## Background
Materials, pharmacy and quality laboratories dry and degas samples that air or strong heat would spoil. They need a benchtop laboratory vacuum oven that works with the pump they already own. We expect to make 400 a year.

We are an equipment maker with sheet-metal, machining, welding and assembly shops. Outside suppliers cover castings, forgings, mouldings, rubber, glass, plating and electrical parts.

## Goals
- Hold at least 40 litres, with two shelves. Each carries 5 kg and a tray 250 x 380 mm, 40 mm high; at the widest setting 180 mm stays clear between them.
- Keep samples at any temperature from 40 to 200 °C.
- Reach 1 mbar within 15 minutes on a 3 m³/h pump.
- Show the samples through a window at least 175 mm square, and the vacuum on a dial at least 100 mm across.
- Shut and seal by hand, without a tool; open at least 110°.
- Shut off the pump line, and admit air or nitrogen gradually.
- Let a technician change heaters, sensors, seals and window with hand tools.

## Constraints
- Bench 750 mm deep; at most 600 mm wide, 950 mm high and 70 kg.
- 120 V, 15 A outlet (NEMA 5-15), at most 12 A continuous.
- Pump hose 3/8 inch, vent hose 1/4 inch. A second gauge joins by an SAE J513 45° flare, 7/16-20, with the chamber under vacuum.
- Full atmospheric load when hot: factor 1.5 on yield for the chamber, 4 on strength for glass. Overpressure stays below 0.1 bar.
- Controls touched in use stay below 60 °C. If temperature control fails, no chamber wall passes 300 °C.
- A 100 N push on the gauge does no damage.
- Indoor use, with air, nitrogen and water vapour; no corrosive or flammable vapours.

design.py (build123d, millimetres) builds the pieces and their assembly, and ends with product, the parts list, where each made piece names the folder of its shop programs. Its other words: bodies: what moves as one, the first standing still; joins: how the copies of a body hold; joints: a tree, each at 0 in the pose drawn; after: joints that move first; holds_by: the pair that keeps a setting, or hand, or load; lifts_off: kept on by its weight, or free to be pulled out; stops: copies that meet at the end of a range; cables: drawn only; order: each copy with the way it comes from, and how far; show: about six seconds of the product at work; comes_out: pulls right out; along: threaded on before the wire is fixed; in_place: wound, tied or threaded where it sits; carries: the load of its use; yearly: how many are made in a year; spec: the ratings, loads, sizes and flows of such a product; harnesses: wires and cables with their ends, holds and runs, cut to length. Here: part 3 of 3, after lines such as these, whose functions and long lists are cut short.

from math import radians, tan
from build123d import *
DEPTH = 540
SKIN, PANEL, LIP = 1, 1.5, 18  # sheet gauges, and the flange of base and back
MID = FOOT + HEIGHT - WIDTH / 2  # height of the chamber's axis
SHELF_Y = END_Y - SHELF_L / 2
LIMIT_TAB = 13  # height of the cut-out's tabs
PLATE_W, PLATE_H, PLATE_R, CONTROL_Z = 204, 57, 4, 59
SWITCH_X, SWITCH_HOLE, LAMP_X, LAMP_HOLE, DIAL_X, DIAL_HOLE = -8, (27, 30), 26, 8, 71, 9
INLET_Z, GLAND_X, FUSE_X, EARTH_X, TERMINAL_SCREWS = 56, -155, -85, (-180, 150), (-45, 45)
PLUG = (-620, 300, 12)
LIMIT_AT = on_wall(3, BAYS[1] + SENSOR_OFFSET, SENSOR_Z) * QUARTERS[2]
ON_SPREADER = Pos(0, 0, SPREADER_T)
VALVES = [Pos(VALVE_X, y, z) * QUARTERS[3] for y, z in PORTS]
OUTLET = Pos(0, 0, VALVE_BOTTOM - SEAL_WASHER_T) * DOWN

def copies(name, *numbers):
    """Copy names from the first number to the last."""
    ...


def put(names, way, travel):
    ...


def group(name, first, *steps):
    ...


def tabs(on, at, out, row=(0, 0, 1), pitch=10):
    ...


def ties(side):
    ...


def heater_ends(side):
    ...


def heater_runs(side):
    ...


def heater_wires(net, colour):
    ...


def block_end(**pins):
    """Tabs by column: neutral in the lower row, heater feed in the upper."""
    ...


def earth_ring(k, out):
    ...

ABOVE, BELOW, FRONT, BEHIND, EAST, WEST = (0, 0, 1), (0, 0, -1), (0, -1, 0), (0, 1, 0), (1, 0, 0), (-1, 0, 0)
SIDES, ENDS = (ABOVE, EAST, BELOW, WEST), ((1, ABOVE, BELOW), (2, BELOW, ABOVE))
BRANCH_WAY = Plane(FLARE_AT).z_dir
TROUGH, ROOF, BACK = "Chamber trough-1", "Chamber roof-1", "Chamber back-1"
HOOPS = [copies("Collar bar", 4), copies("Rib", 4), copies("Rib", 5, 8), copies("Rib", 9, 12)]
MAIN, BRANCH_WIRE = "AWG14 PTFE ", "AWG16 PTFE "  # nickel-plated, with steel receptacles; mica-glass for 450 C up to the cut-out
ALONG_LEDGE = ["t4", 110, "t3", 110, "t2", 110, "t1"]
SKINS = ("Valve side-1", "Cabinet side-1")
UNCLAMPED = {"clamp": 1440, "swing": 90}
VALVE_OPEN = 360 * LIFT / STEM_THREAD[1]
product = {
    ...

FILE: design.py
    "harnesses": [
        {"name": "Mains", "after": "Plug-1",
         "ends": {"plug": {"on": "Plug-1", "by": "mould", "at": PLUG, "out": EAST},
                  "strip": {"by": "strip", "at": (GLAND_X, DEPTH - 30, INLET_Z), "along": FRONT},
                  "fuse": tabs("Fuse holder-1", (FUSE_X, DEPTH - 36, INLET_Z + 3.5), FRONT), "block": block_end(N=-3), "earth": earth_ring(1, WEST)},
         "holds": {"gland": {"by": "Cord gland-1", "at": (GLAND_X, DEPTH + 10, INLET_Z), "along": FRONT}},
         "runs": [["plug", 960, (-520, 400, 8), (-480, 680, 45), (-330, 790, 55), (-172, 680, 56), "gland", 40, "strip"],
                  {"via": ["strip", 170, (-151, 464, 50), (-120, 446, 48), (-88, 464, 54), "fuse"], "cover": "sleeve"},
                  {"via": ["strip", 230, (-150, 460, 40), (-100, 440, 36), (-42, 470, 42), "block"], "cover": "sleeve"},
                  ["strip", 260, (-160, 450, 48), (-186, 425, 38), (-208, 510, 45), "earth"]],
         "cables": [{"kind": "3x1.5 cable", "d": 7.1, "from": "plug", "to": "strip",  # the wires below are its own cores
                     "cores": [["L", "1", "1", "black", 10], ["N", "2", "2", "white", 10], ["PE", "3", "3", "green-yellow", 0]]}],
         "wires": [["L", "strip.1", "fuse.1", "1.5 mm2 black", 10], ["N", "strip.2", "block.N", "1.5 mm2 white", 10],
                   ["PE", "strip.3", "earth.1", "1.5 mm2 green-yellow"]]},
        # The top is earthed by toothed washers under its screws into the lap strips
        {"name": "Earth bond", "after": "Plug-1",
         "ends": {"panel": earth_ring(2, EAST), "chamber": earth_ring(3, EAST), "cabinet": earth_ring(4, BEHIND), "base": earth_ring(5, EAST)},
         "runs": [["panel", 110, (180, 505, 50), "chamber"], ["panel", 130, (200, 515, 42), "cabinet"], ["chamber", 170, (190, 455, 36), "base"]],
         "wires": [["PE", f"{a}.1", f"{b}.1", MAIN + "green-yellow"] for a, b in (("panel", "chamber"), ("panel", "cabinet"), ("chamber", "base"))]},
        {"name": "Right loom", "after": "Plug-1", "ends": {"block": block_end(N1=0, N2=1, N3=2, N4=3), **heater_ends(1)}, "holds": ties(1),
         "runs": [{"via": ["block", 290, (50, 445, 62), (130, 450, 72), (165, 490, 72), *ALONG_LEDGE], "cover": "ties"}, *heater_runs(1)],
         "wires": heater_wires("N", "white")},
        {"name": "Left loom", "after": "Plug-1",  # laid while the top and the side slabs are off
         "ends": {"block": block_end(H1=-3, H2=-2, H3=-1, H4=0, H5=1, H6=2, N5=-2, N6=-1), **heater_ends(-1),
                  "fuse": tabs("Fuse holder-1", (FUSE_X, DEPTH - 36, INLET_Z - 3.5), FRONT),  # the holder's load tab
                  "limit": tabs("Limit thermostat-1", (LIMIT_AT * ON_SPREADER * Pos(0, -16, LIMIT_TAB)).position, BELOW, BEHIND, 10),
                  "stat": tabs("Thermostat-1", (DIAL_X, PANEL + 36, CONTROL_Z), BEHIND, EAST, 12),
                  "switch": tabs("Switch-1", (SWITCH_X, 26 - SKIN, CONTROL_Z), BEHIND, EAST, 9),
                  "lamp": {"on": "Lamp-1", "by": "lead", "at": (LAMP_X, 28 - SKIN, CONTROL_Z), "out": BEHIND, "row": EAST, "pitch": 3}},
         "holds": {**ties(-1), "aft": {"at": (-60, 432, 68), "along": WEST}, "fore": {"at": (-30, 105, 55), "along": EAST}},
         "runs": [{"via": ["block", 115, "aft", 200, (-135, 440, 72), (-165, 490, 72), *ALONG_LEDGE, 195, (-150, 108, 68), "fore"], "cover": "ties"},
                  ["fuse", 135, (-60, 462, 40), (-30, 445, 55), "aft"], {"via": ["t2", 290, (-175, 222, 80), "limit"], "cover": "sleeve"}, *heater_runs(-1),
                  ["fore", 145, "stat"], ["fore", 115, "lamp"], ["fore", 90, "switch"]],
         "wires": [["L fused", "fuse.1", "switch.1", MAIN + "black", 10], ["L switched", "switch.2", "stat.1", MAIN + "brown", 10],
                   ["L called", "stat.2", "limit.1", MAIN + "orange", 10], ["H", "limit.2", "block.H6", MAIN + "red", 10], *heater_wires("H", "red"),
                   ["H", "block.H5", "lamp.1", BRANCH_WIRE + "red", 0.01], ["N", "block.N5", "lamp.2", BRANCH_WIRE + "white", 0.01],
                   ["N", "block.N6", "switch.3", BRANCH_WIRE + "white", 0.01]]},
    ],
    "order": [
        group("phial seat", "Spreader-2", put(copies("Clinch stud", 2), WEST, 20)), group("cut-out seat", "Spreader-6", put(copies("Clinch stud", 3, 4), EAST, 20)),
        group("chamber", TROUGH, put(copies("Boss", 2, 3), WEST, 30), put(ROOF, ABOVE, 40), put(BACK, BEHIND, 20),
              put("Boss-1", BELOW, 30), put("Boss-4", FRONT, 30), put(copies("Runner", 6), FRONT, 460),
              *[put([hoop[k] for hoop in HOOPS], way, 40) for k, way in enumerate(SIDES)], put(copies("Leg", 2), BEHIND, 20),
              put(copies("Weld stud", 8), EAST, 30), put(copies("Weld stud", 9, 16), WEST, 30),
              put(copies("Short stud", 4), BELOW, 30), put("Earth stud-3", BEHIND, 30),
              put(["Spreader-1", "@phial seat", *copies("Spreader", 3, 4)], EAST, 190), put(["Spreader-5", "@cut-out seat", *copies("Spreader", 7, 8)], WEST, 190),
              put(copies("Weld stud", 17, 24), ABOVE, 30),  # shot on through the spreaders
              put(copies("Spreader washer", 4), BELOW, 30), put(copies("Nut", 29, 32), BELOW, 30),
              put(copies("Heater", 4), ABOVE, 430), put(copies("Brace", 9, 12), ABOVE, 30), put(copies("Nut", 17, 24), ABOVE, 30),
              put(copies("Brace", 4) + copies("P-clip", 2), EAST, 30), put(copies("Brace", 5, 8) + ["Limit thermostat-1"], WEST, 30),
              put("Bottom slab-1", BELOW, 120), put("Sensing phial-1", BELOW, 330),  # the thermostat hangs on its capillary until it is screwed in
              put(copies("Nut", 8) + copies("Nut", 25, 26), EAST, 30), put(copies("Nut", 9, 16) + copies("Nut", 27, 28), WEST, 30),
              put(copies("Heat break", 12), FRONT, 30)),  # mouth up
        {"put": ["Cabinet front-1"]}, put("Surround-1", BEHIND, 30), put(["Hinge backing-1", "Clevis backing-1"], BEHIND, 30), put("Front lip-1", BEHIND, 30),
        put(list(SKINS), BEHIND, 30), put(["Ledge-1", "Lap strip-1", "Earth stud-4"], WEST, 30), put(["Ledge-2", "Lap strip-2"], EAST, 30),
        put("@chamber", BEHIND, DEPTH), put(copies("Collar screw", 12), FRONT, 40),  # the open cabinet is lowered over the upturned chamber
        group("back", "Back panel-1", put(copies("Earth stud", 2), FRONT, 30), put("Terminal block-1", FRONT, 30),
              put(copies("Long screw", 15, 16) + ["Fuse holder-1", "Cord gland-1"], BEHIND, 50),
              put(copies("Nut", 38, 39) + ["Fuse nut-1", "Gland nut-1"], FRONT, 50), put("Back slab-1", FRONT, 30)),
        put("@back", BEHIND, 60), put(copies("Sheet screw", 4, 5), EAST, 20), put(copies("Sheet screw", 13, 14), WEST, 20),
        put("Control plate-1", FRONT, 10), put(["Switch-1", "Switch lamp-1", "Switch rocker-1"], FRONT, 40), put("Lamp-1", FRONT, 40),
        {"put": ["Thermostat-1", "Thermostat shaft-1"], "path": [(0, 30, 0), (0, 0, -80)]}, put(copies("Dial screw", 2), FRONT, 20),
        put("Plug-1", ABOVE, 20),  # its cord is led in through the gland
        put(copies("Lock washer", 2), FRONT, 20), put(copies("Nut", 33, 34), FRONT, 20),
        *[{"put": [c], "path": [(0, 20, 0), (-40, 0, 0), (0, 0, -90)]} for c in ("Lock washer-3", "Nut-35")],
        *[{"put": [c], "path": [(-25, 0, 0), (0, 0, -90)]} for c in ("Lock washer-4", "Nut-36")],
        group("base", "Base-1", put([*copies("Weld nut", 4), "Earth stud-5"], ABOVE, 20), put(copies("Lock nut", 4), BELOW, 20), put(copies("Foot", 4), BELOW, 30),
              put("Lock washer-5", ABOVE, 20), put("Nut-37", ABOVE, 20)),
        put("@base", BELOW, 40), put(copies("Sheet screw", 3), EAST, 20), put(copies("Sheet screw", 10, 12), WEST, 20),
        put(copies("Leg washer", 2), BELOW, 20), put(copies("Short screw", 2), BELOW, 20),         *[group(f"shelf {k}", f"Shelf-{k}", put(copies("Clinch stud", 2 * k + 3, 2 * k + 4), ABOVE, 20)) for k in (1, 2)],
        {"put": ["@shelf 1", "@shelf 2"], "path": [(0, 0, 10), (0, -470, 0)]},  # their pegs are lifted over the runners' teeth
        put("Riser-1", ABOVE, 70), put(copies("Valve pipe", 2), EAST, 80), put(copies("Pipe O-ring", 2), EAST, 10), put("Rear pipe-1", BEHIND, 80),
        put(["Side slab-1", "Valve slab-1"], ABOVE, 420), put("Top slab-1", ABOVE, 130),
        group("top", "Cabinet top-1", put("Grommet-1", ABOVE, 10)), put("@top", ABOVE, 380),
        put("Lock washer-6", EAST, 20), put([*copies("Sheet screw", 6, 9), "Sheet screw-19"], EAST, 20),
        put("Lock washer-7", WEST, 20), put([*copies("Sheet screw", 15, 18), "Sheet screw-20"], WEST, 20),
        group("bracket", "Hinge bracket-1", put("Hinge doubler-1", FRONT, 80), *[put(f"Hinge bush-{k}", inward, 20) for k, outward, inward in ENDS]),
        put("@bracket", FRONT, 20), put(copies("Hinge washer", 2), FRONT, 20), put(copies("Hinge bolt", 2), FRONT, 30),
        put("Clevis plate-1", FRONT, 10), put("Pan screw-1", FRONT, 20), put("Clevis-1", FRONT, 10), put(copies("Cap screw", 5, 6), FRONT, 50),
        put("Swing bolt-1", FRONT, 30), put("Clevis pin-1", ABOVE, 30), put("E-clip-1", EAST, 20),
        *[group(f"block {k}", f"Pivot block-{k}", put(f"Pivot bush-{k}", outward, 20)) for k, outward, inward in ENDS],
        group("yoke", "Yoke-1", put("Lug-1", EAST, 10), put(copies("Saddle", 2), FRONT, 30), put("Buffer-1", BEHIND, 20)),
        group("cover", "Door cover-1", put(copies("Pane strip", 2), FRONT, 20), put("Outer pane-1", FRONT, 20)),
        group("door", "Door frame-1", *[put(c, FRONT, 40) for c in ("Window seal-1", "Window-1", "Window seal-2", "Retainer-1", copies("Long screw", 12),
                                                                     "Door pad-1", "@block 1", "@block 2", copies("Cap screw", 4))],
              *[put(c, FRONT, 80) for c in (copies("Cover spacer", 2), "@cover", copies("Cover screw", 2))],
              put("Door gasket-1", BEHIND, 20), put("@yoke", FRONT, 40),
              *[put(f"Pivot pin-{k}", inward, 30) for k, outward, inward in ENDS], put(copies("Long screw", 13, 14), FRONT, 20)),
        put("@door", FRONT, 110), *[put(f"Hinge pin-{k}", outward, 30) for k, outward, inward in ENDS], put(copies("Pin set screw", 2), FRONT, 20),
        put("Clamp nut-1", FRONT, 30), put("Stop screw-1", FRONT, 20),
        {"put": ["Thread tape-2"], "in_place": "wound"}, put("Tee-1", ABOVE, 20),
        group("flare", "Flare fitting-1", put(["Valve core-1", "Core seal-1"], BRANCH_WAY, 30), {"put": ["Branch tape-1"], "in_place": "wound"}),
        {"group": "gauge", "steps": [{"put": [f"Gauge {name}-1" for name in ("socket", "case", "dial", "pointer", "lens")]},
                                     {"put": ["Thread tape-1"], "in_place": "wound"}]},
        put("@flare", BRANCH_WAY, 20), put("@gauge", ABOVE, 20), put("Relief valve-1", BEHIND, 20),
        put(copies("Valve body", 2), EAST, 20), put("Valve bracket-1", BELOW, 20), put(copies("Sheet screw", 21, 22), EAST, 20),
        put(copies("Short screw", 3, 4), BELOW, 20), put(copies("Sealing washer", 2), BELOW, 20), put(["Pump connector-1", "Vent connector-1"], BELOW, 20),
        *[group(f"stem {k}", f"Valve stem-{k}", put(f"O-ring-{k}", BELOW, 20), put(f"Bonnet-{k}", ABOVE, 40)) for k in (1, 2)],
        put("@stem 1", ABOVE, 50), put("@stem 2", ABOVE, 50),
        put(copies("Knob", 2, 3), ABOVE, 20), put(copies("Knob set screw", 2, 3), EAST, 12), put(copies("Knob cap", 2, 3), ABOVE, 10),
        put("Knob-1", FRONT, 20), put("Knob set screw-1", BELOW, 12), put("Knob cap-1", FRONT, 10),
    ],
    "show": [
        {"move": {"clamp": UNCLAMPED["clamp"]}, "seconds": 0.4}, {"move": {"swing": 90}, "seconds": 0.3}, {"move": {"open": 125}, "seconds": 1},
        {"move": {"lower shelf": 180}, "seconds": 0.5}, {"move": {"lower shelf": 0}, "seconds": 0.5},
        {"move": {"open": 0}, "seconds": 1}, {"move": {"swing": 0}, "seconds": 0.3}, {"move": {"clamp": 0}, "seconds": 0.4},
        {"move": {"vacuum valve": VALVE_OPEN}, "seconds": 0.4}, {"move": {"pointer": 88}, "seconds": 0.8},
        {"move": {"vacuum valve": 0}, "seconds": 0.3}, {"move": {"dial": 105}, "seconds": 0.4}, {"light": True, "seconds": 0.7},
    ],
    "carries": [{"on": [c], "newtons": 50} for c in copies("Shelf", 2)],
    "spec": {
        "volts": 120, "watts": 1200, "range_c": [40, 200], "bake_c": 200, "mbar": 1, "ip": 20, "size": [None, None, 840], "grams": 77000,
        "meets": ["air", "N2", "water vapour"], "hot": {c: 550 for c in copies("Heater", 4)},  # the sheath's peak; its ends stay near 150
        "vacuum": [TROUGH, ROOF, BACK, "Door frame-1", "Door gasket-1", "Window-1", "Window seal-1", "Riser-1", "Tee-1", "Flare fitting-1",
                   "Valve core-1", "Core seal-1", "Gauge socket-1", "Pump connector-1", "Relief valve-1", "Rear pipe-1",
                   *copies("Boss", 4), *copies("Runner", 6), *copies("Clinch stud", 5, 8), *[c for name in ("Shelf", "Valve pipe", "Pipe O-ring", "Valve body", "Valve stem", "O-ring") for c in copies(name, 2)]],
        "mates": [["Pump connector-1", "hose barb 3/8"], ["Vent connector-1", "hose barb 1/4"], ["Flare fitting-1", "7/16-20"], ["Riser-1", "1/4 NPT"]],
        "flows": [{"of": "air", "bar": -1, "in": (0, SHELF_Y, MID), "out": (place * OUTLET * Pos(0, 0, 26)).position,
                   "open": {name: VALVE_OPEN}, "shut": {name: 0}, "bore": bore}
                  for name, place, bore in (("vacuum valve", VALVES[0], 5), ("vent valve", VALVES[1], 3))],
        "loads": [{"in": TROUGH, "bar": -1}, {"on": "Window-1", "newtons": 5000, "way": BEHIND}, {"joint": "clamp", "newton_metres": 3}],
    },
}
